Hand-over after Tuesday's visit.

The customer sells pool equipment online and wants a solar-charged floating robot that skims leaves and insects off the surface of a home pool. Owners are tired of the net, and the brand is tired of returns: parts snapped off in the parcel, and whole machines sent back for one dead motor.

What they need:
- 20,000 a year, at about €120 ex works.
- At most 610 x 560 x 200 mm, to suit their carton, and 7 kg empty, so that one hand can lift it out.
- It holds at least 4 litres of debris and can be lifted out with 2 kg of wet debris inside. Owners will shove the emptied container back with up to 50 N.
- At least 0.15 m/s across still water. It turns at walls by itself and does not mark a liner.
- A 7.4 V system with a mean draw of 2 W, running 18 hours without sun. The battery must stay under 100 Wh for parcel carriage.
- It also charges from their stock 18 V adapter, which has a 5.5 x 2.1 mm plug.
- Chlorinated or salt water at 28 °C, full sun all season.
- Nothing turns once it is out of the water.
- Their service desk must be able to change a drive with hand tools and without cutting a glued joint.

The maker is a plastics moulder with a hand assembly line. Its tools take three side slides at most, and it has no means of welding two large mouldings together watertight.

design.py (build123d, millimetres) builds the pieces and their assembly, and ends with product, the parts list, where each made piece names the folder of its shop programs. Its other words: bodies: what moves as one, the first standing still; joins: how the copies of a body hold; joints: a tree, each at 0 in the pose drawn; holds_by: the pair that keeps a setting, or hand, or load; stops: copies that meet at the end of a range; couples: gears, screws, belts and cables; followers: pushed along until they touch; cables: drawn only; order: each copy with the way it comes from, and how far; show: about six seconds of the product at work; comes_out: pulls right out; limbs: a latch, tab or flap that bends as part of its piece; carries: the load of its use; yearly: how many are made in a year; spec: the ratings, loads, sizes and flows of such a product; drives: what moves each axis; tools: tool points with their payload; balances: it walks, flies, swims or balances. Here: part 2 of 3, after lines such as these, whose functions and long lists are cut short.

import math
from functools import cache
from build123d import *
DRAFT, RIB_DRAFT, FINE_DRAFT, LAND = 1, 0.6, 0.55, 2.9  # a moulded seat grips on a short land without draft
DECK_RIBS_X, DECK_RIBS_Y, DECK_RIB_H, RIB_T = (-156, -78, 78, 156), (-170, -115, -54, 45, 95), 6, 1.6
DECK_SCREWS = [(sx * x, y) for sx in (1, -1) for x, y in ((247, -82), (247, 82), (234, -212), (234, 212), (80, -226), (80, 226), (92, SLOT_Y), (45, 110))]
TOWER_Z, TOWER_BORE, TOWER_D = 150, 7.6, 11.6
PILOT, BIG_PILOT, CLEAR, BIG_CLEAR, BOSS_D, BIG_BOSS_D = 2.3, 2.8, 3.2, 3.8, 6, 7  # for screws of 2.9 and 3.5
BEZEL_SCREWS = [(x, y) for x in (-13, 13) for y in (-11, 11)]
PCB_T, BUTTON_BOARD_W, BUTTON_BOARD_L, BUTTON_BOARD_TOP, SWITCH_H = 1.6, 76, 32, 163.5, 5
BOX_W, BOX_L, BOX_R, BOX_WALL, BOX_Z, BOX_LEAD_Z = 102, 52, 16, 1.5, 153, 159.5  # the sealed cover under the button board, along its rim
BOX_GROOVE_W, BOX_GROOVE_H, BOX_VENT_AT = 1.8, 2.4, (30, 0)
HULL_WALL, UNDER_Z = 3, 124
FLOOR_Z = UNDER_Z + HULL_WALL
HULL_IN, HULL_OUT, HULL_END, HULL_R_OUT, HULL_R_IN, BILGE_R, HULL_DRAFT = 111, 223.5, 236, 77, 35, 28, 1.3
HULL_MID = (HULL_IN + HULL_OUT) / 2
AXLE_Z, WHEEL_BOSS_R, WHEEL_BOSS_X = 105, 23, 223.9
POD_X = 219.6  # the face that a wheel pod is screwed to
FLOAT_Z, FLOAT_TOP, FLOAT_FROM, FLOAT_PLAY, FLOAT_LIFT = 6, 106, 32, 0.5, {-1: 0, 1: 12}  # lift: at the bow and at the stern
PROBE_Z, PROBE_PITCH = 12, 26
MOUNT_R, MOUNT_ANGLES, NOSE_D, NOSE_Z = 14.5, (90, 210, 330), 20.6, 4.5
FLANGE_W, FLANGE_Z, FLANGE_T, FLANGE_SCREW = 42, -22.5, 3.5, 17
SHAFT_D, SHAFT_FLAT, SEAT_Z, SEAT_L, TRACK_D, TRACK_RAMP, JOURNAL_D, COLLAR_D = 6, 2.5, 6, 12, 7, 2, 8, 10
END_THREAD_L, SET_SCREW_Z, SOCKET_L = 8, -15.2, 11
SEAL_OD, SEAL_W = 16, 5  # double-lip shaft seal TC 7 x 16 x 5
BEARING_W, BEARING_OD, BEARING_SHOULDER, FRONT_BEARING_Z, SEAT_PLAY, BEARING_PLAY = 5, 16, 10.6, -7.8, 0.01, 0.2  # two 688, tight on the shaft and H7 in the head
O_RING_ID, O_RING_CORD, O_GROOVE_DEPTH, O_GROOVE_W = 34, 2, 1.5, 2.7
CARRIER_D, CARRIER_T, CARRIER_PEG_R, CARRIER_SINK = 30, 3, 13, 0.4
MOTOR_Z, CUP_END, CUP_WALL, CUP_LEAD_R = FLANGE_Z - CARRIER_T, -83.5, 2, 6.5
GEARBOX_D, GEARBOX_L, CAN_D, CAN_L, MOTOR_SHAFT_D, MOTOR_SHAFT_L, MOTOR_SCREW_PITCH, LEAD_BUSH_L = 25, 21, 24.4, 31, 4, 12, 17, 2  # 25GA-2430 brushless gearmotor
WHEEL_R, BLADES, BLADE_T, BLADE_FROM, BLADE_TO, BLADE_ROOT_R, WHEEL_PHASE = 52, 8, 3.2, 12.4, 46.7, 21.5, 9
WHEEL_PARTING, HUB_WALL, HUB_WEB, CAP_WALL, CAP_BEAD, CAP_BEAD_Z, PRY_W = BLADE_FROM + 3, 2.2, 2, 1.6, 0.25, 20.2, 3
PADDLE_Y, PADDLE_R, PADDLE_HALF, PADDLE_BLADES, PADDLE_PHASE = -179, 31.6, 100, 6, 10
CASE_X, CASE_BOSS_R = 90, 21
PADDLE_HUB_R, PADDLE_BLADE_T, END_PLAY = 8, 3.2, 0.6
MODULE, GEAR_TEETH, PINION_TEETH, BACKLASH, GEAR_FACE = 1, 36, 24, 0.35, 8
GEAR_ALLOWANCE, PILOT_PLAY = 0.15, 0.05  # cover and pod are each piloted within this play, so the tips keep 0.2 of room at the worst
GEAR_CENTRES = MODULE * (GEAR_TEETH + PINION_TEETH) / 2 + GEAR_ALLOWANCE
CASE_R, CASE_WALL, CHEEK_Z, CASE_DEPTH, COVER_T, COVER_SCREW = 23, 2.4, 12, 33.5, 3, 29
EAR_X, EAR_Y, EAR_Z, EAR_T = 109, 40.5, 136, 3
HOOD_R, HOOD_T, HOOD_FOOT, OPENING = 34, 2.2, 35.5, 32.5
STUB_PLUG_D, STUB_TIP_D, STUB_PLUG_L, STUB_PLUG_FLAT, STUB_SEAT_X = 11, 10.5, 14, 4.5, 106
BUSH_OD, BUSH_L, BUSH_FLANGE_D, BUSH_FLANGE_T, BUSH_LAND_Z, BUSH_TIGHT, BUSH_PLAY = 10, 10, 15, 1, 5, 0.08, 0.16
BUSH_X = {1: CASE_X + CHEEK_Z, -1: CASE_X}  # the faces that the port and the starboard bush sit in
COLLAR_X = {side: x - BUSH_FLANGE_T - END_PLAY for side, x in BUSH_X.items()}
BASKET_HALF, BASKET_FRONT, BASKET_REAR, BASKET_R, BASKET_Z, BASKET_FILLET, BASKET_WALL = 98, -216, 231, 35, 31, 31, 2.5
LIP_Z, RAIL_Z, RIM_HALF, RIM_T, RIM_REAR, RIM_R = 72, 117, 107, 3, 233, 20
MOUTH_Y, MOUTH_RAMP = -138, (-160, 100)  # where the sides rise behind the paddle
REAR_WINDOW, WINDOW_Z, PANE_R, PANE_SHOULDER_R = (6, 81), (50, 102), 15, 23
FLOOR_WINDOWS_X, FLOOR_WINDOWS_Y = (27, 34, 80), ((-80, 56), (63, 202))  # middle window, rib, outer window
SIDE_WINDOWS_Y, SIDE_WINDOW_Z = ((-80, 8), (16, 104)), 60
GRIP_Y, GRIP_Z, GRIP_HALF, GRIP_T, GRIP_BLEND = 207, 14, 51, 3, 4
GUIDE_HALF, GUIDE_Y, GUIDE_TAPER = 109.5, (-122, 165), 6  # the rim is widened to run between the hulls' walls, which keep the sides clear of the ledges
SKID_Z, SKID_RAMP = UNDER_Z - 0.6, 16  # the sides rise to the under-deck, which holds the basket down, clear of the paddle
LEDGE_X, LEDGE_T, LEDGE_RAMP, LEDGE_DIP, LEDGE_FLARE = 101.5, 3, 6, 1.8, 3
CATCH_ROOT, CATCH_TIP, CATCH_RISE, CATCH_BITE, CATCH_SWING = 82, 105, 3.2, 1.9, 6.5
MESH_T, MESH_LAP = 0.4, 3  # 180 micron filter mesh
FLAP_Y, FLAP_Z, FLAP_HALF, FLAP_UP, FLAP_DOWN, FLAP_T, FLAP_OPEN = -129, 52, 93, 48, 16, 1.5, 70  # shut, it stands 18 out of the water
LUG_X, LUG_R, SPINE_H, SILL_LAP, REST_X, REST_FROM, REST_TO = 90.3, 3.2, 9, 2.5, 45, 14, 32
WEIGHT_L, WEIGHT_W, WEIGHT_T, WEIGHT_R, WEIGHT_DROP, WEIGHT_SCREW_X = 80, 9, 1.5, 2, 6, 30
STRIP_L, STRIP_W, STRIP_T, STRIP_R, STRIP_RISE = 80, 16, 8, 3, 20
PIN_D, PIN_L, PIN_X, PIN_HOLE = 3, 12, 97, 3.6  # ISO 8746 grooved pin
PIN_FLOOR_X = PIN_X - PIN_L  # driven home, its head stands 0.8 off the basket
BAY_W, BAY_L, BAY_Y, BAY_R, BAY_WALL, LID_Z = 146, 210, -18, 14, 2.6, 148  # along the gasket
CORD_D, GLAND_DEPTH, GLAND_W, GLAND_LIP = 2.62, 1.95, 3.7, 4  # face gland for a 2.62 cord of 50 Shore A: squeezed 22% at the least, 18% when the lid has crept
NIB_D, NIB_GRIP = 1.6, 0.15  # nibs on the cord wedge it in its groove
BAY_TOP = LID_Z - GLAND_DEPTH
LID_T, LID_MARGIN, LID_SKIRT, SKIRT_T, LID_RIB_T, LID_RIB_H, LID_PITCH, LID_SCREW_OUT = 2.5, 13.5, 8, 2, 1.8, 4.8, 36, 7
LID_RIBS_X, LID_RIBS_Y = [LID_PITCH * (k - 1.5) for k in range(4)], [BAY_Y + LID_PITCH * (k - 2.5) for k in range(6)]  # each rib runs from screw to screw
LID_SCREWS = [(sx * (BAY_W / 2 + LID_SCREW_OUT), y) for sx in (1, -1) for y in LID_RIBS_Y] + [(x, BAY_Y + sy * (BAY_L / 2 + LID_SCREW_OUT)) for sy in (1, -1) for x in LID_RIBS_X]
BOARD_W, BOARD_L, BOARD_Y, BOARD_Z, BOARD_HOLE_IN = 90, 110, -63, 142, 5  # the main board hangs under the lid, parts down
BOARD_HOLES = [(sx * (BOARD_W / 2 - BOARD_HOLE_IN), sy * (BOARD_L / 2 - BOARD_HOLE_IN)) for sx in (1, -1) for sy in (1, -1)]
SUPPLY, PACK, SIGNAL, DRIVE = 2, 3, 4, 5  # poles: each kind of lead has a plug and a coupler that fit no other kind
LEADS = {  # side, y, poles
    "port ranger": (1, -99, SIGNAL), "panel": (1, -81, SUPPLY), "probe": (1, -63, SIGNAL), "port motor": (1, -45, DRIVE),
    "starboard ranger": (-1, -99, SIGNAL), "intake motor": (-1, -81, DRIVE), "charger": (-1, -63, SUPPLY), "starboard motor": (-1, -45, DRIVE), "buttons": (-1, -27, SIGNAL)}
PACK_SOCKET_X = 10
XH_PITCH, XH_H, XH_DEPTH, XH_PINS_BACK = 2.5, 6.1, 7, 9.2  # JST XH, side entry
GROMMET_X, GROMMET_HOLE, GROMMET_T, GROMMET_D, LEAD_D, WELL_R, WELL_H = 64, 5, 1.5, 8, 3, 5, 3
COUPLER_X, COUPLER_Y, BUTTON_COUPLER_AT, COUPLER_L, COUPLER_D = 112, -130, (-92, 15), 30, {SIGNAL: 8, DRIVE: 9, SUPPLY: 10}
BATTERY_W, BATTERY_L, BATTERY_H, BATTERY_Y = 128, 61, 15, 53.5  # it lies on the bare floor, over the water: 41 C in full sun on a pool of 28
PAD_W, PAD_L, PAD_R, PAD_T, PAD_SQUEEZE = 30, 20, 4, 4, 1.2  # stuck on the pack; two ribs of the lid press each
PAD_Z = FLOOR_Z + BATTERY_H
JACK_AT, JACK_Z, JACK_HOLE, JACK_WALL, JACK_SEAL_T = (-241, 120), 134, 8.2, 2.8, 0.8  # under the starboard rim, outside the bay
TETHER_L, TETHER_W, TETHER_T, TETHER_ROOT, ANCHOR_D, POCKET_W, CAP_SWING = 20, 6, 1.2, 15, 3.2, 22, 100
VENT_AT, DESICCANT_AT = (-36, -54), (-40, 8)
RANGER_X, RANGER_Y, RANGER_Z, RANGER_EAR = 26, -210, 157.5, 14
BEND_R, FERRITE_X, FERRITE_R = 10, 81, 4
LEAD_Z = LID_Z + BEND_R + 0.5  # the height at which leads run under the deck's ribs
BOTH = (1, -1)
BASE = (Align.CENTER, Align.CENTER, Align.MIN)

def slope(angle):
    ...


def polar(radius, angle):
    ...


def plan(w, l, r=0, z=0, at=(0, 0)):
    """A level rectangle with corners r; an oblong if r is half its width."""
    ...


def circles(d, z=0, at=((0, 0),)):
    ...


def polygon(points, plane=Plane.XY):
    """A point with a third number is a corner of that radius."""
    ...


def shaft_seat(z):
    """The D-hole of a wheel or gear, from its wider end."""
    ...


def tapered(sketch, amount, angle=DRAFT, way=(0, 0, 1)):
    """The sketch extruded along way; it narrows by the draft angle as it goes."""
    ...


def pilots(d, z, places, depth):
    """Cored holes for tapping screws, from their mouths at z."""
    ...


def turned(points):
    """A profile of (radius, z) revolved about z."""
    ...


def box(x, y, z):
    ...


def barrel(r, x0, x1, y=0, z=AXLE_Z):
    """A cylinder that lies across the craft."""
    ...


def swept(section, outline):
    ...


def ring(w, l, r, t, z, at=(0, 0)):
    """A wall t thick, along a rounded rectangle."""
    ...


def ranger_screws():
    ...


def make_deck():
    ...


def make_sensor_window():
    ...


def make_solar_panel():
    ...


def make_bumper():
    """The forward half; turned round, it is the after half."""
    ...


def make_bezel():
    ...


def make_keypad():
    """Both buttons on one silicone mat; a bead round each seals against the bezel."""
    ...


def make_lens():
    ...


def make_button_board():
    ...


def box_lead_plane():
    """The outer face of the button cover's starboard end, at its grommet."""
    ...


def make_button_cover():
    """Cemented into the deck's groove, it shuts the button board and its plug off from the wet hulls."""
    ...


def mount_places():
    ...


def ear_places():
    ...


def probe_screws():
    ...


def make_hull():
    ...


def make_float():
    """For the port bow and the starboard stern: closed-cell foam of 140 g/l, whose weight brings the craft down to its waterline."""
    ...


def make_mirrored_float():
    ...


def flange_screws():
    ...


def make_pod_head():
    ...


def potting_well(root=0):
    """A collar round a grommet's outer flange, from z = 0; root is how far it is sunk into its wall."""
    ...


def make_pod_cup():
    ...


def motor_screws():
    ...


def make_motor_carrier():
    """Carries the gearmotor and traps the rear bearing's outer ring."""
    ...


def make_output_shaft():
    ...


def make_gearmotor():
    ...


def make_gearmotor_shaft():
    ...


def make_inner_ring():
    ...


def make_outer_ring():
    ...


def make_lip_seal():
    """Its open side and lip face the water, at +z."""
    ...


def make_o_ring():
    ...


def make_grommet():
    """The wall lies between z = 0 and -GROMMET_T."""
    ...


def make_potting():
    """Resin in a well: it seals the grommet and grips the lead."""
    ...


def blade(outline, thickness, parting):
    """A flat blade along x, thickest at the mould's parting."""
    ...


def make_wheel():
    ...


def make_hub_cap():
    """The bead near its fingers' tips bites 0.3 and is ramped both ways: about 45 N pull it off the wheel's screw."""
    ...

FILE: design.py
# ================================================================ intake; z runs along the paddle's axis
def make_intake_paddle():
    """z points to port. At the starboard end the blades are notched round the gear case's boss."""
    tip, notch = PADDLE_R - PADDLE_HALF * slope(RIB_DRAFT), CASE_BOSS_R + 1.5
    ends = {side: x - 0.2 for side, x in COLLAR_X.items()}
    middle, root = (ends[1] - ends[-1]) / 2, STUB_PLUG_D / 2 + 0.6
    outline = [(PADDLE_R, 0), (tip, PADDLE_HALF, 3), (root, PADDLE_HALF), (root, -ends[-1]), (notch, -ends[-1]), (notch + 0.2, -PADDLE_HALF, 1), (tip, -PADDLE_HALF, 3)]
    with BuildPart() as paddle:
        add([tapered(circles(2 * PADDLE_HUB_R), s * end, FINE_DRAFT) for s, end in ends.items()])
        with PolarLocations(0, PADDLE_BLADES):
            add(blade(outline, PADDLE_BLADE_T, 0))
        for s, end in ends.items():  # cored from both ends, with a seat for each stub
            floor = s * (COLLAR_X[s] - STUB_PLUG_L)
            wide, narrow, step = STUB_PLUG_D / 2 - 0.04, STUB_TIP_D / 2 - 0.04, s * (COLLAR_X[s] - LAND - 0.2)
            seat = turned([(0, s * end), (wide, s * end), (wide, step), (narrow + 0.16, step), (narrow + 0.06, floor + s * (LAND + 0.3)), (narrow, floor + s * LAND), (narrow, floor), (0, floor)])
            add(seat & tapered(plan(20, 20, 0, floor, (0, STUB_PLUG_FLAT - 10)), s * STUB_PLUG_L, -FINE_DRAFT), mode=Mode.SUBTRACT)
            add(tapered(circles(2 * STUB_PLUG_FLAT - 0.1, floor), middle + s * 1.2 - floor, FINE_DRAFT), mode=Mode.SUBTRACT)
    return paddle.part


def stub_profile(side):
    """Radius and distance from the paddle's middle, from the outer end inward."""
    r, journal, plug, tip, collar = SHAFT_D / 2, (JOURNAL_D - BUSH_PLAY) / 2, STUB_PLUG_D / 2, STUB_TIP_D / 2, COLLAR_X[side]
    shoulder = STUB_SEAT_X if side < 0 else collar + BUSH_L + 2
    seat = [(r - 0.4, shoulder + SEAT_L), (r, shoulder + SEAT_L - 0.8), (r, shoulder)] if side < 0 else []
    return [*seat, (journal - 0.3, shoulder), (journal, shoulder - 0.3), (journal, collar), (plug, collar), (plug, collar - LAND),
            (tip, collar - LAND), (tip, collar - STUB_PLUG_L + 0.4), (tip - 0.4, collar - STUB_PLUG_L)]


def stub(side):
    # its plug has a flat and a straight knurl; the knurl is drawn plain
    profile = stub_profile(side)
    start, end = profile[-1][1], profile[0][1]
    with BuildPart() as shaft:
        add(turned([(0, end), *profile, (0, start)]))
        add(box((-6, 6), (STUB_PLUG_FLAT, 6), (start, start + STUB_PLUG_L)), mode=Mode.SUBTRACT)
    return shaft.part


def make_idler_stub():
    """The paddle's port journal."""
    return stub(1)


def make_drive_stub():
    """The paddle's starboard journal, which carries the gear."""
    end = STUB_SEAT_X + SEAT_L
    with BuildPart() as shaft:
        add(stub(-1))
        add(box((-5, 5), (SHAFT_FLAT, 6), (STUB_SEAT_X, end)), mode=Mode.SUBTRACT)
        extrude(circles(3, end), -END_THREAD_L, mode=Mode.SUBTRACT)
    return shaft.part


def case_plan(inset, z, span=GEAR_CENTRES):
    return plan(2 * (CASE_R - inset), 2 * (CASE_R - inset) + span, CASE_R, z, (0, span / 2))


def cover_screws():
    return [(s * COVER_SCREW, GEAR_CENTRES) for s in BOTH]


def arch(inner, outer, above, z):
    with BuildSketch(Plane.XY.offset(z)) as sketch:
        Circle(outer)
        if inner:
            Circle(inner, mode=Mode.SUBTRACT)
        with Locations((0, above + outer)):
            Rectangle(3 * outer, 2 * outer, mode=Mode.INTERSECT)
    return sketch.sketch


def cheek(span, depth):
    """What both ends of the intake share: a U that fills the hull's notch, a plate with a groove for the hood, two ears.."""
    floor, ear, back, reach = FLOOR_Z - AXLE_Z, EAR_Z - AXLE_Z, CHEEK_Z + CASE_WALL, EAR_X - CASE_X
    with BuildPart() as body:
        add(tapered(case_plan(0, CHEEK_Z, span), depth - CHEEK_Z))
        extrude(arch(0, HOOD_R + HOOD_T + 2.2, floor, CHEEK_Z), CASE_WALL)
        extrude(polygon([(-HOOD_FOOT, floor), (HOOD_FOOT, floor), (EAR_Y + 5.5, ear), (EAR_Y + 5.5, ear + EAR_T), (-EAR_Y - 5.5, ear + EAR_T), (-EAR_Y - 5.5, ear)], Plane.XY.offset(CHEEK_Z)), CASE_WALL)
        extrude(arch(HOOD_R - 1.6, HOOD_R - 0.2, floor + 0.5, CHEEK_Z), -2.8)
        extrude(arch(HOOD_R + HOOD_T + 0.2, HOOD_R + HOOD_T + 1.8, floor + HOOD_T + 0.3, CHEEK_Z), -2.8)
        for x in (EAR_Y, -EAR_Y):
            add(tapered(plan(11, EAR_T, 0, back, (x, ear + EAR_T / 2)), reach + 4.5 - back, RIB_DRAFT))
            slot = [(x - CLEAR / 2 - 0.1, reach + 5), (x - CLEAR / 2, reach - CLEAR / 2, 1.5), (x + CLEAR / 2, reach - CLEAR / 2, 1.5), (x + CLEAR / 2 + 0.1, reach + 5)]
            extrude(polygon(slot, Plane.XZ), ear + EAR_T + 1, dir=(0, 1, 0), mode=Mode.SUBTRACT)
        add(tapered(case_plan(CASE_WALL, back, span), depth - back, -RIB_DRAFT), mode=Mode.SUBTRACT)
    return body.part


def bush_seat(face):
    add(tapered(circles(BUSH_OD + 4.4, face + CASE_WALL), BUSH_L - BUSH_FLANGE_T - CASE_WALL))
    r, middle, end = (BUSH_OD - BUSH_TIGHT) / 2, face + BUSH_LAND_Z, face + BUSH_L - BUSH_FLANGE_T
    add(turned([(0, face), (r + 0.25, face), (r, middle - LAND), (r, middle), (r + 0.25, end), (0, end)]), mode=Mode.SUBTRACT)


def make_paddle_bearer():
    """The port end of the intake."""
    with BuildPart() as bearer:
        add(cheek(12, HULL_IN + HULL_WALL + 1 - CASE_X))
        bush_seat(CHEEK_Z)
    return bearer.part


def make_gear_case():
    """The starboard end of the intake; z = 0 is the face of its boss, y is up."""
    back = CHEEK_Z + CASE_WALL
    with BuildPart() as case:
        add(tapered(circles(2 * CASE_BOSS_R, CHEEK_Z), -CHEEK_Z))
        fillet(case.edges().sort_by(Axis.Z)[0], 1.5)
        add(cheek(GEAR_CENTRES, CASE_DEPTH))
        add(tapered(circles(2 * (CASE_BOSS_R - CASE_WALL), back), CASE_WALL - back), mode=Mode.SUBTRACT)
        bush_seat(0)
        # bosses for the cover
        add([tapered(plan(5, 2, 0, back, (s * (CASE_R + 1.5), GEAR_CENTRES)), CASE_DEPTH - back, RIB_DRAFT) for s in BOTH])
        add(tapered(circles(BOSS_D + 0.4, back, cover_screws()), CASE_DEPTH - back, RIB_DRAFT))
        add(pilots(PILOT, CASE_DEPTH, cover_screws(), -18), mode=Mode.SUBTRACT)
    return case.part


def make_gear_cover():
    """Closes the starboard case and carries the intake pod; in the case's coordinates."""
    with BuildPart() as cover:
        extrude(case_plan(0, CASE_DEPTH), COVER_T)
        extrude(plan(2 * COVER_SCREW + 9, 9, 9, CASE_DEPTH, (0, GEAR_CENTRES)), COVER_T)
        spigot = CASE_WALL - (CASE_DEPTH - 2 - CHEEK_Z - CASE_WALL) * slope(RIB_DRAFT) + PILOT_PLAY
        extrude(case_plan(spigot, CASE_DEPTH), -2)
        chamfer(cover.edges().group_by(Axis.Z)[0], 0.4)
        extrude(case_plan(CASE_WALL + 1.6, CASE_DEPTH), -2, mode=Mode.SUBTRACT)
        extrude(circles(NOSE_D + 2 * (NOSE_Z * slope(RIB_DRAFT) + PILOT_PLAY), CASE_DEPTH, [(0, GEAR_CENTRES)]), COVER_T, mode=Mode.SUBTRACT)  # pilot of the pod's nose
        extrude(circles(CLEAR, CASE_DEPTH, [(0, CASE_WALL + 3.6 - CASE_R)]), COVER_T, mode=Mode.SUBTRACT)  # drain
        extrude(circles(CLEAR, CASE_DEPTH, [*cover_screws(), *[(x, y + GEAR_CENTRES) for x, y in mount_places()]]), COVER_T, mode=Mode.SUBTRACT)
    return cover.part


def make_hood():
    """Splash guard over the paddle."""
    floor = FLOOR_Z - AXLE_Z
    with BuildPart() as hood:
        with BuildSketch(Plane.YZ):
            add(arch(0, HOOD_R + HOOD_T, floor, 0))
            with Locations((0, floor + HOOD_T / 2)):
                Rectangle(2 * HOOD_FOOT, HOOD_T)
            Circle(HOOD_R, mode=Mode.SUBTRACT)
        extrude(amount=CASE_X + CHEEK_Z - END_PLAY, both=True)
    return hood.part


def gear_outline(teeth, phase, z):
    """Involute teeth, pressure angle 20 degrees; the first tooth stands at the angle phase."""
    pitch = MODULE * teeth / 2
    base, tip, root = pitch * math.cos(math.radians(20)), pitch + MODULE, pitch - 1.25 * MODULE
    involute = lambda r: math.degrees(math.tan(a := math.acos(min(base / r, 1))) - a)
    half = lambda r: math.degrees((math.pi * MODULE - BACKLASH) / 4 / pitch) + involute(pitch) - involute(r)
    radii = [root + (tip - root) * k / 4 for k in range(5)]
    with BuildSketch(Plane.XY.offset(z)) as sketch:
        with BuildLine():
            for k in range(teeth):
                at, step = phase + 360 * k / teeth, 360 / teeth
                Spline(*[polar(r, at - half(r)) for r in radii])
                RadiusArc(polar(tip, at - half(tip)), polar(tip, at + half(tip)), -tip)
                Spline(*[polar(r, at + half(r)) for r in radii[::-1]])
                RadiusArc(polar(root, at + half(root)), polar(root, at + step - half(root)), -root)
        make_face()
    return sketch.sketch


def spur_gear(teeth, phase, teeth_z):
    rim = MODULE * (teeth / 2 - 1.25) - 2.4
    with BuildPart() as gear:
        extrude(gear_outline(teeth, phase, teeth_z), GEAR_FACE)
        web = teeth_z + GEAR_FACE / 2
        for s in BOTH:
            extrude(circles(2 * rim, web + s * 1.1), s * GEAR_FACE, mode=Mode.SUBTRACT)
        add([tapered(circles(10.6, web), SEAT_L - web), tapered(circles(10.6, web), -web)])
        add(shaft_seat(0), mode=Mode.SUBTRACT)
    return gear.part


GEAR_TEETH_Z = SEAT_L - GEAR_FACE
INTAKE_POD_X = CASE_X + CASE_DEPTH + COVER_T
PINION_TEETH_Z = INTAKE_POD_X - SEAT_Z - (STUB_SEAT_X + SEAT_L)


def make_intake_gear():
    return spur_gear(GEAR_TEETH, 180 / GEAR_TEETH, GEAR_TEETH_Z)


def make_intake_pinion():
    return spur_gear(PINION_TEETH, 0, PINION_TEETH_Z)


def make_bush():
    """Its flange lies on z = 0, toward -z."""
    r, out, end = JOURNAL_D / 2, BUSH_OD / 2, BUSH_L - BUSH_FLANGE_T
    return turned([(r + 0.3, -BUSH_FLANGE_T), (BUSH_FLANGE_D / 2, -BUSH_FLANGE_T), (BUSH_FLANGE_D / 2, 0), (out, 0), (out, end - 0.8), (out - 0.45, end), (r, end), (r, 0.3 - BUSH_FLANGE_T)])


# ================================================================ basket
@cache
def basket_form(depth, top):
    grow = (top - RAIL_Z) * slope(DRAFT) - depth
    with BuildPart() as form:
        add(tapered(plan(2 * (BASKET_HALF + grow), BASKET_REAR - BASKET_FRONT + 2 * grow, BASKET_R + grow, top, (0, (BASKET_FRONT + BASKET_REAR) / 2)), BASKET_Z + depth - top))
        fillet(form.edges().group_by(Axis.Z)[0], BASKET_FILLET - depth)
    return form.part


def pane(across, sill, shoulder, plane):
    (inner, outer), head = across, WINDOW_Z[1]
    return polygon([(inner, sill, PANE_R), (outer, sill, PANE_R), (outer, head, shoulder), (inner, head, PANE_R)], plane)


def rear_panes():
    return [tapered(pane([s * x for x in REAR_WINDOW], WINDOW_Z[0], PANE_SHOULDER_R, Plane.XZ.offset(16 - BASKET_REAR)), 18, -DRAFT, (0, 1, 0)) for s in BOTH]


def side_panes(side):
    return [tapered(pane(y, SIDE_WINDOW_Z, PANE_R, Plane.YZ.offset(side * (BASKET_HALF - 6))), side * 8, -DRAFT, (1, 0, 0)) for y in SIDE_WINDOWS_Y]


def floor_panes():
    middle, inner, outer = FLOOR_WINDOWS_X
    (a0, a1), (b0, b1) = FLOOR_WINDOWS_Y
    level = Plane.XY.offset(BASKET_Z + 10)
    outlines = [[(-middle, y0), (middle, y0), (middle, y1), (-middle, y1)] for y0, y1 in FLOOR_WINDOWS_Y]
    for s in BOTH:
        outlines.append([(s * inner, a0), (s * outer, a0), (s * outer, a1), (s * inner, a1)])
        outlines.append([(s * inner, b0), (s * outer, b0), (s * outer, b1 - 20), (s * (outer - 19), b1), (s * inner, b1)])
    return [tapered(polygon([(x, y, 10) for x, y in outline], level), -11, -DRAFT) for outline in outlines]


def pin_hole(side):
    return barrel(PIN_HOLE / 2, side * (BASKET_HALF - 8), side * (BASKET_HALF + 2), FLAP_Y, FLAP_Z)


def mouth():
    """What is cut from the sides for the paddle."""
    with BuildPart() as cut:
        extrude(polygon([(BASKET_FRONT - 50, LIP_Z), (MOUTH_RAMP[0], LIP_Z), (MOUTH_Y - 0.4, MOUTH_RAMP[1]), (MOUTH_Y + 0.5, 150), (BASKET_FRONT - 50, 150)], Plane.YZ), 160, both=True)
    return cut.part


def grip_fin():
    """Under the stern; its shoulders run out into the floor, and its back is blended into the bilge."""
    root, front, back = BASKET_Z + 8, GRIP_Y - GRIP_T / 2, GRIP_Y + GRIP_T / 2
    lean = lambda z: (root - z) * slope(DRAFT)
    bilge = lambda y: BASKET_Z + BASKET_FILLET - math.sqrt(BASKET_FILLET ** 2 - (y - BASKET_REAR + BASKET_FILLET + 1) ** 2)
    half = [(GRIP_HALF + 18, root), (GRIP_HALF + 18, BASKET_Z + 2), (GRIP_HALF + 8, BASKET_Z, 8), (GRIP_HALF, GRIP_Z, 10)]
    section = [(front, root), (front + lean(GRIP_Z - 1), GRIP_Z - 1), (back - lean(GRIP_Z - 1), GRIP_Z - 1), (back - lean(bilge(back)), bilge(back) - 0.2, GRIP_BLEND),
               (back + GRIP_BLEND, bilge(back + GRIP_BLEND) + 0.2), (back + GRIP_BLEND, root)]
    with BuildPart() as grip:
        extrude(polygon([*half, *[(-p[0], *p[1:]) for p in half[::-1]]], Plane.XZ.offset(-GRIP_Y)), GRIP_T + GRIP_BLEND, both=True)
        extrude(polygon(section, Plane.YZ), BASKET_HALF, both=True, mode=Mode.INTERSECT)
    return grip.part


def flap_rests():
    """Two fins on the floor, on which the open flap lies."""
    back = Plane(Pos(0, FLAP_Y, FLAP_Z) * Rot(-FLAP_OPEN, 0, 0) * Pos(0, FLAP_T / 2, 0) * Rot(90, 0, 0))
    with BuildPart() as rests:
        for s in BOTH:
            add(tapered(plan(2.4, REST_TO - REST_FROM, 0, BASKET_Z + 1, (s * REST_X, FLAP_Y + (REST_FROM + REST_TO) / 2)), FLAP_Z + REST_TO / 2 - BASKET_Z, FINE_DRAFT))
        split(bisect_by=back, keep=Keep.BOTTOM)
    return rests.part


def skid(side):
    """A ridge along the top of a side, ramped at both ends."""
    top, (start, end) = RAIL_Z + RIM_T, (MOUTH_Y + 2, GUIDE_Y[1])
    with BuildPart() as ridge:
        extrude(polygon([(start, top), (start + SKID_RAMP, SKID_Z), (end - SKID_RAMP, SKID_Z), (end, top)], Plane.YZ), GUIDE_HALF, both=True)
        add(tapered(plan(BASKET_WALL, end - start + 2, 0, top, (side * (BASKET_HALF - 1), (start + end) / 2)), SKID_Z + 1 - top), mode=Mode.INTERSECT)
    return ridge.part


def make_basket():
    top = RAIL_Z + RIM_T
    with BuildPart() as basket:
        add([basket_form(0, top), grip_fin()])
        rim = [(GUIDE_HALF - GUIDE_TAPER, MOUTH_Y), *[(GUIDE_HALF, y) for y in GUIDE_Y], (RIM_HALF, GUIDE_Y[1] + 20), (RIM_HALF, RIM_REAR, RIM_R)]
        extrude(polygon([*rim, *[(-p[0], *p[1:]) for p in rim[::-1]]], Plane.XY.offset(RAIL_Z)), RIM_T)
        add(basket_form(BASKET_WALL, top + 5), mode=Mode.SUBTRACT)
        add(mouth(), mode=Mode.SUBTRACT)
        add([*rear_panes(), *side_panes(1), *side_panes(-1), *floor_panes(), pin_hole(1), pin_hole(-1)], mode=Mode.SUBTRACT)
        # sill and rests that stop the flap
        sill = FLAP_Z - FLAP_DOWN + SILL_LAP
        add(tapered(plan(2 * BASKET_HALF, 2, 0, sill, (0, FLAP_Y + FLAP_T / 2 + 1)), BASKET_Z - sill, -RIB_DRAFT) & basket_form(1, top))
        add([flap_rests(), *[skid(s) for s in BOTH]])
        # the rim's forward end is bevelled to ride onto each ledge
        with BuildPart(mode=Mode.SUBTRACT):
            for s in BOTH:
                extrude(polygon([(MOUTH_Y, RAIL_Z), (MOUTH_Y + LEDGE_RAMP, RAIL_Z), (MOUTH_Y, RAIL_Z + 1.2)], Plane.YZ.offset(s * BASKET_HALF)), GUIDE_HALF - BASKET_HALF, dir=(s, 0, 0))
        # a spring finger with a click nose in each side of the rim; it rises from its root, so that pressed down it stays clear of the ledges
        tip, rise = CATCH_TIP - 0.8, slope(CATCH_SWING)
        finger = [(CATCH_ROOT, RAIL_Z), (tip, RAIL_Z + (tip - CATCH_ROOT) * rise), (tip, top + 0.7), (CATCH_TIP - 3.3, top + CATCH_RISE), (CATCH_TIP - 4, top + CATCH_RISE),
                  (CATCH_TIP - 10, top + (CATCH_TIP - 10 - CATCH_ROOT) * rise), (CATCH_ROOT, top)]
        for s in BOTH:
            add(box((s * (LEDGE_X - 1.5), s * (GUIDE_HALF + 1)), (CATCH_ROOT, CATCH_TIP + 1.5), (RAIL_Z, top)), mode=Mode.SUBTRACT)
            extrude(polygon(finger, Plane.YZ.offset(s * LEDGE_X)), GUIDE_HALF - LEDGE_X, dir=(s, 0, 0))
    return basket.part


def make_mesh_liner():
    """Woven polypropylene monofilament, 180 micron and 40% open, heat-sealed behind every window of floor, sides and stern."""
    # the weave is drawn as a plain skin
    top = WINDOW_Z[1] + MESH_LAP
    with BuildPart() as mesh:
        add(basket_form(BASKET_WALL, top))
        add(basket_form(BASKET_WALL + MESH_T, top + 1), mode=Mode.SUBTRACT)
        split(bisect_by=Plane((0, FLOOR_WINDOWS_Y[0][0] - MESH_LAP, 0), z_dir=(0, 1, 0)))
    return mesh.part


def make_flap():
    """A weir behind the paddle, about its pivot. Float and weight shut it with 0.5 to 2.1 N mm; the flow opens it with 1.1 to 3.8."""
    half = [(LUG_X - 15, -FLAP_DOWN), (LUG_X - 4, -FLAP_DOWN / 2), (LUG_X, -LUG_R - 0.5), (LUG_X, LUG_R + 0.5), (FLAP_HALF, FLAP_UP, 3)]
    with BuildPart() as flap:
        extrude(polygon([*half, *[(-p[0], *p[1:]) for p in half[::-1]]], Plane.XZ), FLAP_T / 2, both=True)
        with BuildSketch(Plane.XZ.offset(FLAP_T / 2), mode=Mode.PRIVATE) as spine:
            Rectangle(2 * (LUG_X - 2), RIB_T)  # it runs into both lugs
        add(tapered(spine.sketch, SPINE_H, RIB_DRAFT, (0, -1, 0)))
        for s in BOTH:
            add(barrel(LUG_R, s * (PIN_FLOOR_X - 2), s * LUG_X, 0, 0))
            add(barrel(PIN_D / 2, s * PIN_FLOOR_X, s * LUG_X, 0, 0), mode=Mode.SUBTRACT)
            with Locations(Plane((s * WEIGHT_SCREW_X, -FLAP_T / 2, -WEIGHT_DROP), z_dir=(0, 1, 0))):
                Cone(BOSS_D / 2, BOSS_D / 2 - 0.15, 8.5, align=BASE)
                add(pilots(PILOT, 0, [(0, 0)], 7.3), mode=Mode.SUBTRACT)
    return flap.part


def make_flap_weight():
    with BuildPart() as weight:
        extrude(plan(WEIGHT_L, WEIGHT_W, WEIGHT_R), WEIGHT_T)
        extrude(circles(BIG_CLEAR, 0, [(s * WEIGHT_SCREW_X, 0) for s in BOTH]), WEIGHT_T, mode=Mode.SUBTRACT)
    return weight.part


def make_flap_float():
    with BuildPart() as strip:
        extrude(plan(STRIP_L, STRIP_W, STRIP_R), STRIP_T)
    return strip.part


# ================================================================ electronics bay
def grommet_places():
    return [(side * GROMMET_X, y) for side, y, _ in LEADS.values()]


def ferrite_places():
    return [(side * FERRITE_X, y) for side, y, poles in LEADS.values() if poles == DRIVE]


def pad_places():
    return [(s * LID_PITCH, BATTERY_Y) for s in BOTH]


def board_screws():
    return [(x, BOARD_Y + y) for x, y in BOARD_HOLES]


def make_bay_lid():
    top = LID_Z + LID_T
    with BuildPart() as lid:
        extrude(plan(BAY_W + 2 * LID_MARGIN, BAY_L + 2 * LID_MARGIN, BAY_R + 4, LID_Z, (0, BAY_Y)), LID_T)
        # a skirt and a grid of ribs keep it flat against the gasket's push
        add(tapered(ring(BAY_W + 2 * LID_MARGIN - SKIRT_T, BAY_L + 2 * LID_MARGIN - SKIRT_T, BAY_R + 4 - SKIRT_T / 2, SKIRT_T, LID_Z, (0, BAY_Y)), -LID_SKIRT))
        add([tapered(plan(LID_RIB_T, BAY_L - GLAND_W - 1, 0, LID_Z, (x, BAY_Y)), -LID_RIB_H) for x in LID_RIBS_X])
        add([tapered(plan(BAY_W - GLAND_W - 1, LID_RIB_T, 0, LID_Z, (0, y)), -LID_RIB_H) for y in LID_RIBS_Y])
        add(tapered(ring(BAY_W, BAY_L, BAY_R, GLAND_W + 3, LID_Z, (0, BAY_Y)), -GLAND_LIP))
        add(tapered(ring(BAY_W, BAY_L, BAY_R, GLAND_W, LID_Z, (0, BAY_Y)), -GLAND_LIP, -DRAFT), mode=Mode.SUBTRACT)
        add(tapered(circles(BOSS_D, LID_Z, board_screws()), BOARD_Z - LID_Z))
        add(pilots(PILOT, BOARD_Z, board_screws(), 7), mode=Mode.SUBTRACT)
        add([tapered(plan(LID_PITCH, LID_RIB_T, 0, LID_Z, (x, y + s * PAD_L / 4)), PAD_Z + PAD_T - PAD_SQUEEZE - LID_Z) for x, y in pad_places() for s in BOTH])
        extrude(circles(CLEAR, LID_Z, [*LID_SCREWS, VENT_AT]), LID_T, mode=Mode.SUBTRACT)
        extrude(circles(GROMMET_HOLE, LID_Z, grommet_places()), LID_T, mode=Mode.SUBTRACT)
        extrude(circles(2 * WELL_R + 1, top, grommet_places()), GROMMET_T - LID_T, mode=Mode.SUBTRACT)
        add([Pos(x, y, LID_Z + GROMMET_T) * potting_well() for x, y in grommet_places()])
        for x, y in ferrite_places():  # saddles
            add([tapered(plan(RIB_T, 7, 0, top, (x + 4 * s, y)), LEAD_Z - 2.5 - top) - barrel(FERRITE_R, x - 7, x + 7, y, LEAD_Z) for s in BOTH])
    return lid.part


def make_bay_gasket():
    """A pair of nibs at each screw holds it in the lid's groove while the lid is turned over and lowered."""
    z, reach = BAY_TOP + GLAND_DEPTH / 2, GLAND_W / 2 + NIB_GRIP
    with BuildSketch(Plane((0, BAY_Y - BAY_L / 2, z), x_dir=(0, 1, 0), z_dir=(1, 0, 0))) as cord:
        Circle(CORD_D / 2)
    with BuildPart() as nib:
        Cylinder(NIB_D / 2, 2 * reach, rotation=(0, 90, 0))
        fillet(nib.edges().filter_by(GeomType.CIRCLE), 0.6)
    with BuildPart() as gasket:
        add(swept(cord.sketch, plan(BAY_W, BAY_L, BAY_R, z, (0, BAY_Y))))
        with Locations(*[Pos(s * BAY_W / 2, y, z) for s in BOTH for y in LID_RIBS_Y], *[Pos(x, BAY_Y + s * BAY_L / 2, z) * Rot(0, 0, 90) for s in BOTH for x in LID_RIBS_X]):
            add(nib.part)
    return gasket.part


def make_main_board():
    with BuildPart() as board:
        extrude(plan(BOARD_W, BOARD_L, 3), PCB_T)
        extrude(circles(CLEAR, 0, BOARD_HOLES), PCB_T, mode=Mode.SUBTRACT)
    return board.part


def make_socket(poles):
    """It stands on z = 0 with its mouth at y = 0, open toward -y."""
    w = XH_PITCH * (poles + 1)
    with BuildPart() as socket:
        add(box((-w / 2, w / 2), (0, XH_DEPTH), (0, XH_H)))
        add(box((0.8 - w / 2, w / 2 - 0.8), (0, XH_DEPTH - 1.5), (0.8, XH_H - 1.1)), mode=Mode.SUBTRACT)
        add(box((-1, 1), (0, XH_DEPTH - 1.5), (0.8, XH_H)), mode=Mode.SUBTRACT)  # keyway
        for k in range(poles):
            x = XH_PITCH * (k - (poles - 1) / 2)
            add([box((x - 0.3, x + 0.3), (XH_DEPTH, XH_PINS_BACK + 0.3), (2.6, 3.2)), box((x - 0.3, x + 0.3), (XH_PINS_BACK - 0.3, XH_PINS_BACK + 0.3), (0, 3.2))])
    return socket.part


def make_plug(poles):
    w = XH_PITCH * (poles + 1)
    with BuildPart() as plug:
        add(box((0.78 - w / 2, w / 2 - 0.78), (-2.5, XH_DEPTH - 1.5), (0.78, XH_H - 1.08)))
        add([box((-0.9, 0.9), (-2.5, XH_DEPTH - 2), (1, XH_H - 0.2)), box((-w / 2, w / 2), (-2.5, -1.6), (0.8, XH_H - 0.2))])  # key, grip
    return plug.part


def make_battery():
    with BuildPart() as pack:
        Box(BATTERY_W, BATTERY_L, BATTERY_H, align=BASE)
        fillet(pack.edges(), 2.5)
    return pack.part


def make_battery_pad():
    with BuildPart() as pad:
        extrude(plan(PAD_W, PAD_L, PAD_R), PAD_T)
    return pad.part


def make_desiccant():
    with BuildPart() as bag:
        Box(38, 22, 8, align=BASE)
        fillet(bag.edges(), 3)
    return bag.part


def make_vent():
    with BuildPart() as patch:
        Cylinder(6, 0.4, align=BASE)
    return patch.part


def make_ferrite():
    return turned([(LEAD_D / 2 + 0.1, -7), (FERRITE_R, -7), (FERRITE_R, 7), (LEAD_D / 2 + 0.1, 7)])


def make_charging_socket():
    return turned([(0, -13), (3.25, -13), (3.25, -8), (4, -8), (4, 0), (5, 0), (5, 2), (2.85, 2), (2.85, -8), (1, -8), (1, 0), (0, 0)])


def make_socket_nut():
    with BuildPart() as nut:
        with BuildSketch():
            RegularPolygon(6.5, 6, major_radius=False)
            Circle(4, mode=Mode.SUBTRACT)
        extrude(amount=4)
    return nut.part

def make_socket_seal():
    """Before it is squeezed."""
    return turned([(4, 0.1), (5.5, 0.1), (5.5, -JACK_SEAL_T - 0.1), (4, -JACK_SEAL_T - 0.1)])


def make_socket_cap():
    """Plugs the charging socket and grips its flange; its tether ends in a barb that is pushed through the hull. In the socket's coordinates."""
    r, back = ANCHOR_D / 2, -JACK_SEAL_T - JACK_WALL
    with BuildPart() as cap:
        extrude(plan(TETHER_W, TETHER_L - 3, TETHER_W, -JACK_SEAL_T, (0, -(TETHER_L + 9) / 2)), TETHER_T)
        with Locations((0, -TETHER_L)):
            add(turned([(0, -JACK_SEAL_T), (r, -JACK_SEAL_T), (r, back), (r + 0.7, back), (r + 0.7, back - 0.5), (r - 0.6, back - 3), (0, back - 3)]))
        add(turned([(0, 4), (8, 4, 0.8), (8.1, -JACK_SEAL_T), (5.8, -JACK_SEAL_T), (5.7, 0.2), (4.7, 0.8), (4.7, 2), (3.05, 2), (3.05, -2), (2.5, -3), (1.3, -3), (1.3, 1), (0, 1)]))
        add(tapered(plan(10, 3, 3, 4), 8))  # pull tab
    return cap.part


def make_coupler_socket(poles):
    """A sealed in-line connector lies along z, with its middle at z = 0."""
    r = COUPLER_D[poles] / 2
    return turned([(0, -COUPLER_L / 2), (r - 1.5, -COUPLER_L / 2), (r, 4 - COUPLER_L / 2), (r, 2), (r - 1, 2), (r - 1, -5), (0, -5)])


def make_coupler_plug(poles):
    r = COUPLER_D[poles] / 2
    return turned([(0, -5), (r - 1.3, -5), (r - 1, -4.5), (r - 1, 2), (r, 2), (r, COUPLER_L / 2 - 4), (r - 1.5, COUPLER_L / 2), (0, COUPLER_L / 2)])


def make_ranger():
    """A radar module; it looks toward -y."""
    with BuildPart() as ranger:
        extrude(plan(20, 12, 1), 8)
        extrude(plan(2 * RANGER_EAR + 7, 7, 7), 2)
        extrude(circles(CLEAR, 0, [(s * RANGER_EAR, 0) for s in BOTH]), 2, mode=Mode.SUBTRACT)
        with Locations(Plane((0, -6, 4), z_dir=(0, -1, 0))):
            Cylinder(3.5, 1.5, align=BASE)  # lens
    return ranger.part


def make_water_probe():
    with BuildPart() as probe:
        extrude(plan(14, 12, 2), 10)
        extrude(plan(PROBE_PITCH + 7, 7, 7), 2)
        extrude(circles(CLEAR, 0, [(s * PROBE_PITCH / 2, 0) for s in BOTH]), 2, mode=Mode.SUBTRACT)
        extrude(circles(2, 0, [(-4, 0), (4, 0)]), -6)  # electrodes
    return probe.part


# ================================================================ standard parts
def pan_head(shank, head_d, head_h):
    r = head_d / 2
    with BuildPart() as screw:
        add(turned([*shank, (r, 0), (r, 0.55 * head_h), (0.65 * r, head_h), (0, head_h)]))
        with Locations((0, 0, head_h)):
            with PolarLocations(0, 2, angular_range=180):
                Box(1.05 * r, 0.25 * r, 1.2 * head_h, mode=Mode.SUBTRACT)
    return screw.part


def make_tapping_screw(d, length):
    return pan_head([(0, -length), (0.1 * d, -length), (d / 2, 0.8 * d - length), (d / 2, 0)], 1.89 * d, 0.83 * d)


def make_end_screw(length):
    return pan_head([(0, -length), (1.15, -length), (1.5, 0.36 - length), (1.5, 0)], 5.6, 2.4)


def keyed(profile, across_flats, depth):
    with BuildPart() as screw:
        add(turned(profile))
        with BuildSketch():
            RegularPolygon(across_flats / 2, 6, major_radius=False)
        extrude(amount=-depth, mode=Mode.SUBTRACT)
    return screw.part


def make_motor_screw():
    return keyed([(0, -6), (1.2, -6), (1.5, -5.7), (1.5, -1.86), (3.36, 0), (0, 0)], 2, 1.3)


def make_set_screw():
    return keyed([(0, -3), (1.15, -3), (1.5, -2.64), (1.5, 0), (0, 0)], 1.5, 1.2)


def make_washer():
    return turned([(1.6, 0), (3.5, 0), (3.5, 0.5), (1.6, 0.5)])


def make_pin():
    # three ridges, 3.2 across, bite into the flap; drawn plain
    r = PIN_D / 2
    return turned([(0, -PIN_L), (r - 0.35, -PIN_L), (r, 0.9 - PIN_L), (r, 0), (2.6, 0), (2.1, 1.8, 2), (0, 1.8)])


# ================================================================ places
def across(side, x, y, z):
    """A frame whose z points to that side of the craft and whose y points up."""
    return Plane((x, y, z), x_dir=(0, side, 0), z_dir=(side, 0, 0)).location


def up(z):
    return Pos(0, 0, z)


DOWN = Rot(180, 0, 0)
PINION_Z = AXLE_Z + GEAR_CENTRES
PODS = [across(1, POD_X, 0, AXLE_Z), across(-1, -POD_X, 0, AXLE_Z), across(1, -INTAKE_POD_X, PADDLE_Y, PINION_Z)]  # port, starboard, intake
ROTORS = [PODS[0] * Rot(0, 0, WHEEL_PHASE), PODS[1] * Rot(0, 0, -WHEEL_PHASE), PODS[2]]
CASES = [across(s, s * CASE_X, PADDLE_Y, AXLE_Z) for s in BOTH]
STUBS = [across(s, 0, PADDLE_Y, AXLE_Z) * Rot(0, 0, s * PADDLE_PHASE) for s in BOTH]
END_SCREWS = [*[rotor * up(SEAT_Z + SEAT_L + web) for rotor, web in zip(ROTORS, (HUB_WEB, HUB_WEB, 0))], STUBS[1] * up(STUB_SEAT_X + SEAT_L)]
FLAP = Pos(0, FLAP_Y, FLAP_Z)
WEIGHT = FLAP * Pos(0, -FLAP_T / 2, -WEIGHT_DROP) * Rot(90, 0, 0)
JACK = Pos(*JACK_AT, JACK_Z - JACK_SEAL_T) * DOWN
MAIN_BOARD, BUTTON_BOARD_Z = Pos(0, BOARD_Y, BOARD_Z) * DOWN, BUTTON_BOARD_TOP - PCB_T
SOCKETS = {  # place and poles
    **{name: (Pos(side * BOARD_W / 2, y, BOARD_Z - PCB_T) * Rot(0, 0, -90 * side) * DOWN, poles) for name, (side, y, poles) in LEADS.items()},
    "battery": (Pos(PACK_SOCKET_X, BOARD_Y + BOARD_L / 2, BOARD_Z - PCB_T) * DOWN, PACK),
    "button board": (Pos(0, BUTTON_BOARD_L / 2, BUTTON_BOARD_Z) * DOWN, SIGNAL)}
GROMMETS = [*[pod * Pos(0, CUP_LEAD_R, CUP_END) * DOWN for pod in PODS], box_lead_plane().location, *[Pos(x, y, LID_Z + GROMMET_T) for x, y in grommet_places()]]
COUPLERS = {  # z points away from the bay
    **{name: across(side, side * COUPLER_X, y, LEAD_Z) for name, (side, y, _) in LEADS.items()},
    **{name: Pos(side * GROMMET_X, COUPLER_Y, LEAD_Z) * Rot(90, 0, 0) for name, (side, _, _) in LEADS.items() if "ranger" in name},
    "buttons": Pos(*BUTTON_COUPLER_AT, LEAD_Z) * Rot(-90, 0, 0)}
FLOAT_PLACES = [up(FLOAT_LIFT[-1]), up(FLOAT_LIFT[1]) * Rot(0, 0, 180)]
FERRITES = [Pos(x, y, LEAD_Z) * Rot(0, 90, 0) for x, y in ferrite_places()]


def sockets(poles):
    return [place for place, n in SOCKETS.values() if n == poles]


def couplers(poles):
    return [place for name, place in COUPLERS.items() if LEADS[name][2] == poles]


if __name__ == "__main__":
    bumper, wheel, cap, foam, mirrored_foam = make_bumper(), make_wheel(), make_hub_cap(), make_float(), make_mirrored_float()
    head, cup, carrier, shaft, motor, motor_shaft = make_pod_head(), make_pod_cup(), make_motor_carrier(), make_output_shaft(), make_gearmotor(), make_gearmotor_shaft()
    inner_ring, outer_ring = make_inner_ring(), make_outer_ring()
    seal, o_ring, grommet, bush = make_lip_seal(), make_o_ring(), make_grommet(), make_bush()
    deck_screw, screw, short_screw, long_screw = make_tapping_screw(3.5, 13), make_tapping_screw(2.9, 9.5), make_tapping_screw(2.9, 8), make_tapping_screw(2.9, 13)
    wheel_screw, gear_screw, motor_screw, set_screw, washer, pin = make_end_screw(8), make_end_screw(6), make_motor_screw(), make_set_screw(), make_washer(), make_pin()
    socket, plug = {poles: make_socket(poles) for poles in (SUPPLY, PACK, SIGNAL, DRIVE)}, {poles: make_plug(poles) for poles in (SUPPLY, PACK, SIGNAL, DRIVE)}
    coupler_socket, coupler_plug = {poles: make_coupler_socket(poles) for poles in COUPLER_D}, {poles: make_coupler_plug(poles) for poles in COUPLER_D}
    potting, pad, ranger, ferrite, vent = make_potting(), make_battery_pad(), make_ranger(), make_ferrite(), make_vent()
    walls = (WHEEL_BOSS_X - POD_X, WHEEL_BOSS_X - POD_X, COVER_T)
    assembly = Compound(children=[
        Pos() * make_hull(),  # Hull-1
        Pos() * make_deck(),  # Deck-1
        *[Rot(0, 0, turn) * bumper for turn in (0, 180)],  # Bumper
        Pos() * make_solar_panel(),  # Solar panel-1
        Pos() * make_sensor_window(),  # Sensor window-1
        Pos() * make_bezel(),  # Bezel-1
        Pos() * make_keypad(),  # Keypad-1
        Pos() * make_lens(),  # Lens-1
        up(BUTTON_BOARD_Z) * make_button_board(),  # Button board-1
        Pos() * make_button_cover(),  # Button cover-1
        *[place * foam for place in FLOAT_PLACES],  # Float
        *[place * mirrored_foam for place in FLOAT_PLACES],  # Mirrored float
        *[rotor * wheel for rotor in ROTORS[:2]],  # Wheel
        *[rotor * cap for rotor in ROTORS[:2]],  # Hub cap
        *[pod * head for pod in PODS],  # Pod head
        *[pod * cup for pod in PODS],  # Pod cup
        *[pod * carrier for pod in PODS],  # Motor carrier
        *[pod * up(MOTOR_Z) * motor for pod in PODS],  # Gearmotor
        *[rotor * up(MOTOR_Z) * motor_shaft for rotor in ROTORS],  # Gearmotor shaft
        *[rotor * shaft for rotor in ROTORS],  # Output shaft
        *[rotor * Pos(0, 4.5, SET_SCREW_Z) * Rot(-90, 0, 0) * set_screw for rotor in ROTORS],  # Set screw
        *[pod * up(FRONT_BEARING_Z) * inner_ring for pod in PODS],  # Front bearing inner ring
        *[pod * up(FRONT_BEARING_Z) * outer_ring for pod in PODS],  # Front bearing outer ring
        *[pod * up(FLANGE_Z) * inner_ring for pod in PODS],  # Rear bearing inner ring
        *[pod * up(FLANGE_Z) * outer_ring for pod in PODS],  # Rear bearing outer ring
        *[pod * up(NOSE_Z - SEAL_W - 0.3) * seal for pod in PODS],  # Lip seal
        *[pod * up(FLANGE_Z + O_GROOVE_DEPTH / 2) * o_ring for pod in PODS],  # O-ring
        *[place * grommet for place in GROMMETS],  # Grommet
        *[place * potting for place in GROMMETS],  # Potting
        *[pod * Pos(x, y, FLANGE_Z - CARRIER_SINK) * motor_screw for pod in PODS for x, y in motor_screws()],  # Motor screw
        *[pod * Pos(x, y, FLANGE_Z + FLANGE_T) * screw for pod in PODS for x, y in flange_screws()],  # Pod screw
        *[pod * Pos(x, y, wall) * long_screw for pod, wall in zip(PODS, walls) for x, y in mount_places()],  # Mounting screw
        *[place * washer for place in END_SCREWS],  # Washer
        *[place * up(0.5) * wheel_screw for place in END_SCREWS[:2]],  # Wheel screw
        *[place * up(0.5) * gear_screw for place in END_SCREWS[2:]],  # Gear screw
        STUBS[0] * make_intake_paddle(),  # Intake paddle-1
        STUBS[0] * make_idler_stub(),  # Idler stub-1
        STUBS[1] * make_drive_stub(),  # Drive stub-1
        CASES[0] * make_paddle_bearer(),  # Paddle bearer-1
        CASES[1] * make_gear_case(),  # Gear case-1
        *[across(s, s * BUSH_X[s], PADDLE_Y, AXLE_Z) * bush for s in BOTH],  # Bush
        Pos(0, PADDLE_Y, AXLE_Z) * make_hood(),  # Hood-1
        CASES[1] * make_gear_cover(),  # Gear cover-1
        STUBS[1] * up(STUB_SEAT_X) * make_intake_gear(),  # Intake gear-1
        ROTORS[2] * up(SEAT_Z) * make_intake_pinion(),  # Intake pinion-1
        *[CASES[1] * Pos(x, y, CASE_DEPTH + COVER_T) * screw for x, y in cover_screws()],  # Cover screw
        *[Pos(x, y, EAR_Z + EAR_T) * screw for x, y in ear_places()],  # Case screw
        Pos() * make_basket(),  # Basket-1
        Pos() * make_mesh_liner(),  # Mesh liner-1
        FLAP * make_flap(),  # Flap-1
        WEIGHT * make_flap_weight(),  # Flap weight-1
        *[WEIGHT * Pos(s * WEIGHT_SCREW_X, 0, WEIGHT_T) * short_screw for s in BOTH],  # Weight screw
        FLAP * Pos(0, FLAP_T / 2, STRIP_RISE) * Rot(-90, 0, 0) * make_flap_float(),  # Flap float-1
        *[across(s, s * PIN_X, FLAP_Y, FLAP_Z) * pin for s in BOTH],  # Flap pin
        Pos() * make_bay_lid(),  # Bay lid-1
        Pos() * make_bay_gasket(),  # Bay gasket-1
        *[Pos(x, y, LID_Z + LID_T) * screw for x, y in LID_SCREWS],  # Lid screw
        *[place * vent for place in (Pos(*VENT_AT, LID_Z + LID_T), Pos(*BOX_VENT_AT, BOX_Z) * DOWN)],  # Vent
        MAIN_BOARD * make_main_board(),  # Main board-1
        *[Pos(x, y, BOARD_Z - PCB_T) * DOWN * short_screw for x, y in board_screws()],  # Board screw
        *[place * socket[SUPPLY] for place in sockets(SUPPLY)],  # Two-pole socket
        *[place * socket[PACK] for place in sockets(PACK)],  # Three-pole socket
        *[place * socket[SIGNAL] for place in sockets(SIGNAL)],  # Four-pole socket
        *[place * socket[DRIVE] for place in sockets(DRIVE)],  # Five-pole socket
        *[place * plug[SUPPLY] for place in sockets(SUPPLY)],  # Two-pole plug
        *[place * plug[PACK] for place in sockets(PACK)],  # Three-pole plug
        *[place * plug[SIGNAL] for place in sockets(SIGNAL)],  # Four-pole plug
        *[place * plug[DRIVE] for place in sockets(DRIVE)],  # Five-pole plug
        Pos(0, BATTERY_Y, FLOOR_Z) * make_battery(),  # Battery-1
        *[Pos(x, y, PAD_Z) * pad for x, y in pad_places()],  # Battery pad
        Pos(*DESICCANT_AT, FLOOR_Z) * make_desiccant(),  # Desiccant-1
        *[place * ferrite for place in FERRITES],  # Ferrite
        *[place * coupler_socket[SIGNAL] for place in couplers(SIGNAL)],  # Coupler socket
        *[place * coupler_plug[SIGNAL] for place in couplers(SIGNAL)],  # Coupler plug
        *[place * coupler_socket[DRIVE] for place in couplers(DRIVE)],  # Motor coupler socket
        *[place * coupler_plug[DRIVE] for place in couplers(DRIVE)],  # Motor coupler plug
        *[place * coupler_socket[SUPPLY] for place in couplers(SUPPLY)],  # Supply coupler socket
        *[place * coupler_plug[SUPPLY] for place in couplers(SUPPLY)],  # Supply coupler plug
        JACK * make_charging_socket(),  # Charging socket-1
        Pos(*JACK_AT, JACK_Z + JACK_WALL) * make_socket_nut(),  # Socket nut-1
        JACK * make_socket_seal(),  # Socket seal-1
        JACK * make_socket_cap(),  # Socket cap-1
        *[Pos(s * RANGER_X, RANGER_Y, RANGER_Z) * ranger for s in BOTH],  # Ranger
        *[Pos(x, y, RANGER_Z) * DOWN * screw for x, y in ranger_screws()],  # Ranger screw
        Pos(HULL_MID, 0, PROBE_Z) * make_water_probe(),  # Water probe-1
        *[Pos(x, y, PROBE_Z + 2) * screw for x, y in probe_screws()],  # Probe screw
        *[Pos(x, y, BUTTON_BOARD_Z) * DOWN * screw for x, y in BEZEL_SCREWS],  # Bezel screw
        *[Pos(x, y, TOWER_Z - HULL_WALL) * DOWN * deck_screw for x, y in DECK_SCREWS],  # Deck screw
    ])


# ================================================================ the product
X, Y, Z, BACK_X, BACK_Y, BACK_Z = [1, 0, 0], [0, 1, 0], [0, 0, 1], [-1, 0, 0], [0, -1, 0], [0, 0, -1]
BLACK, PALE, ORANGE, STAINLESS = "#1c1c1c plastic", "#d9d9d9 plastic", "#f2700f plastic", "stainless steel"
POLES = {SUPPLY: "Two-pole", PACK: "Three-pole", SIGNAL: "Four-pole", DRIVE: "Five-pole"}
COUPLER_NAMES = {SIGNAL: "Coupler", DRIVE: "Motor coupler", SUPPLY: "Supply coupler"}
MOTOR = "brushless gear motor 25 mm (25GA-2430) with built-in driver, tacho, stall cut-out and lead, 7.4 V 7 W, 46:1 spur gearbox, 160 rpm, 0.2 N m"


def made(name, material, finish, **more):
    return {name: {"folder": name.lower().replace(" ", "_"), "material": material, "finish": finish, **more}}


def bought(name, what, material, finish, **more):
    return {name: {"bought": what, "material": material, "finish": finish, **more}}


def fastener(name, what):
    return bought(name, what, "stainless steel 316", STAINLESS)


def tapped(start, end):
    return {"male": False, "d": 3, "pitch": 0.5, "from": start, "to": end}


def copies(name, first, last=None):
    return [f"{name}-{k}" for k in range(first, (last or first) + 1)]


def put(what, way=None, travel=30, **more):
    return {"put": [what] if isinstance(what, str) else what, **({"from": way, "travel": travel} if way else {}), **more}


def group(name, *steps):
    return {"group": name, "steps": list(steps)}


def at(place, x=0, y=0, z=0):
    return tuple((place * Pos(x, y, z)).position)


def lead(*corners, d=LEAD_D, finish="black rubber"):
    """A cable from corner to corner, with a round bend at each."""
    points = [Vector(p) for p in corners]
    ways = [(b - a).normalized() for a, b in zip(points, points[1:])]
    through = [(points[0], ways[0])]
    for corner, before, after in zip(points[1:], ways, ways[1:]):
        short = BEND_R * (d / LEAD_D if d < LEAD_D / 2 else 1) * 0.94 * slope(before.get_angle(after) / 2)
        through += [(corner - before * short, before), (corner + after * short, after)]
    through.append((points[-1], ways[-1]))
    through = [(p, w) for k, (p, w) in enumerate(through) if k == 0 or (p - through[k - 1][0]).length > 0.3]
    return {"d": d, "finish": finish, "through": [["frame", [round(v, 2) for v in p], [round(v, 3) for v in w]] for p, w in through]}


def plug_end(name):
    return at(SOCKETS[name][0], 0, -2.5, 2.9)


def out_of_bay(name):
    x, y, z = plug_end(name)
    x_out = math.copysign(GROMMET_X, x)
    return (x, y, z), (x_out, y, z), (x_out, y, LEAD_Z)


def coupled(name, *corners):
    """A lead from the main board to its coupler, and on from there."""
    return [lead(*out_of_bay(name), at(COUPLERS[name], z=-COUPLER_L / 2)), lead(at(COUPLERS[name], z=COUPLER_L / 2), *corners)]


def motor_leads(name, pod, *corners):
    return coupled(name, *corners, at(pod, 0, CUP_LEAD_R, MOTOR_Z - GEARBOX_L - CAN_L - LEAD_BUSH_L))


def wheel_leads(name, pod):
    side, y, _ = LEADS[name]
    turn, drop = side * (HULL_IN + 30), side * (HULL_IN + 10)
    return motor_leads(name, pod, (turn, y, LEAD_Z), (turn, 0, LEAD_Z), (drop, 0, LEAD_Z), (drop, 0, AXLE_Z + CUP_LEAD_R))


def level(*corners):
    return [(x, y, LEAD_Z) for x, y in corners]


def ranger_leads(name):
    """With a loop, so that the deck can be lifted to reach the coupler."""
    out, middle, inner = (LEADS[name][0] * (GROMMET_X - 2 * k * BEND_R) for k in range(3))
    return coupled(name, *level((out, PADDLE_Y), (middle, PADDLE_Y), (middle, COUPLER_Y), (inner, COUPLER_Y)), (inner, RANGER_Y + 6, RANGER_Z + 2.5))


def button_leads():
    """With a loop under the deck. Inside the cover its four cores lie in another, so that the cover can be laid aside while the plug goes in."""
    (x, y), edge, (_, plug_y, plug_z) = BUTTON_COUPLER_AT, box_lead_plane().origin.X, plug_end("button board")
    inside, far, near, aft = edge + BOX_WALL + 3, BOX_W / 2 - 10, 12 - BOX_W / 2, BOX_L / 2 - 2.5
    loop = lambda pin: ((near, 0), (near, 5 - aft), (far, 5 - aft), (far, aft), (pin, aft), (pin, plug_y))
    return [lead(*out_of_bay("buttons"), *level((x, LEADS["buttons"][1])), at(COUPLERS["buttons"], z=-COUPLER_L / 2)),
            lead(at(COUPLERS["buttons"], z=COUPLER_L / 2), *level((x, y + 60), (x + 2 * BEND_R, y + 60)), (x + 2 * BEND_R, 0, BOX_LEAD_Z), (inside, 0, BOX_LEAD_Z)),
            *[lead((inside, 0, BOX_LEAD_Z + 0.6 * k), *[(*corner, plug_z + k) for corner in loop(k * XH_PITCH)], d=1) for k in (-1.5, -0.5, 0.5, 1.5)]]


def pod_steps(n, out):
    """Both bearings are pressed onto the shaft by their inner rings, and slide into the head. The motor's lead is drawn through the grommet as the cup goes on, and is potted last; a pod is replaced whole."""
    back = [-v for v in out]
    radial = list(Vector(at(ROTORS[n - 1], y=1)) - Vector(at(ROTORS[n - 1])))
    return [
        group(f"shaft {n}", put(f"Output shaft-{n}"), put([f"Rear bearing inner ring-{n}", f"Rear bearing outer ring-{n}"], back, 10), put([f"Front bearing inner ring-{n}", f"Front bearing outer ring-{n}"], out)),
        group(f"motor {n}", put([f"Gearmotor-{n}", f"Gearmotor shaft-{n}"]), put(f"Motor carrier-{n}", out), put(copies("Motor screw", 2 * n - 1, 2 * n), out), put(f"@shaft {n}", out), put(f"Set screw-{n}", radial, 10)),
        group(f"cup {n}", put(f"Pod cup-{n}"), put(f"Grommet-{n}", back, 10)),
        group(f"pod {n}", put(f"Pod head-{n}"), put(f"O-ring-{n}", back, 10), put(f"@motor {n}", back, 50),
              put(f"Lip seal-{n}", out), put(f"@cup {n}", back, 70), put(copies("Pod screw", 4 * n - 3, 4 * n), out), put(f"Potting-{n}", in_place="poured"))]


def rotor(n):
    return [f"{name}-{n}" for name in ("Output shaft", "Gearmotor shaft", "Set screw", "Front bearing inner ring", "Rear bearing inner ring", "Washer")]


def numbered_sockets():
    """Socket, plug and the way that the plug is pulled, for each lead."""
    found, count = {}, dict.fromkeys(POLES, 0)
    for name, (place, poles) in SOCKETS.items():
        count[poles] += 1
        kind = POLES[poles]
        found[name] = f"{kind} socket-{count[poles]}", f"{kind} plug-{count[poles]}", [round(v) for v in Vector(at(place, y=-1)) - Vector(at(place))]
    return found


PLUGS = numbered_sockets()
MAIN_PLUGS = [entry for name, entry in PLUGS.items() if name != "button board"]
FLOATS = [*copies("Float", 1, 2), *copies("Mirrored float", 1, 2)]
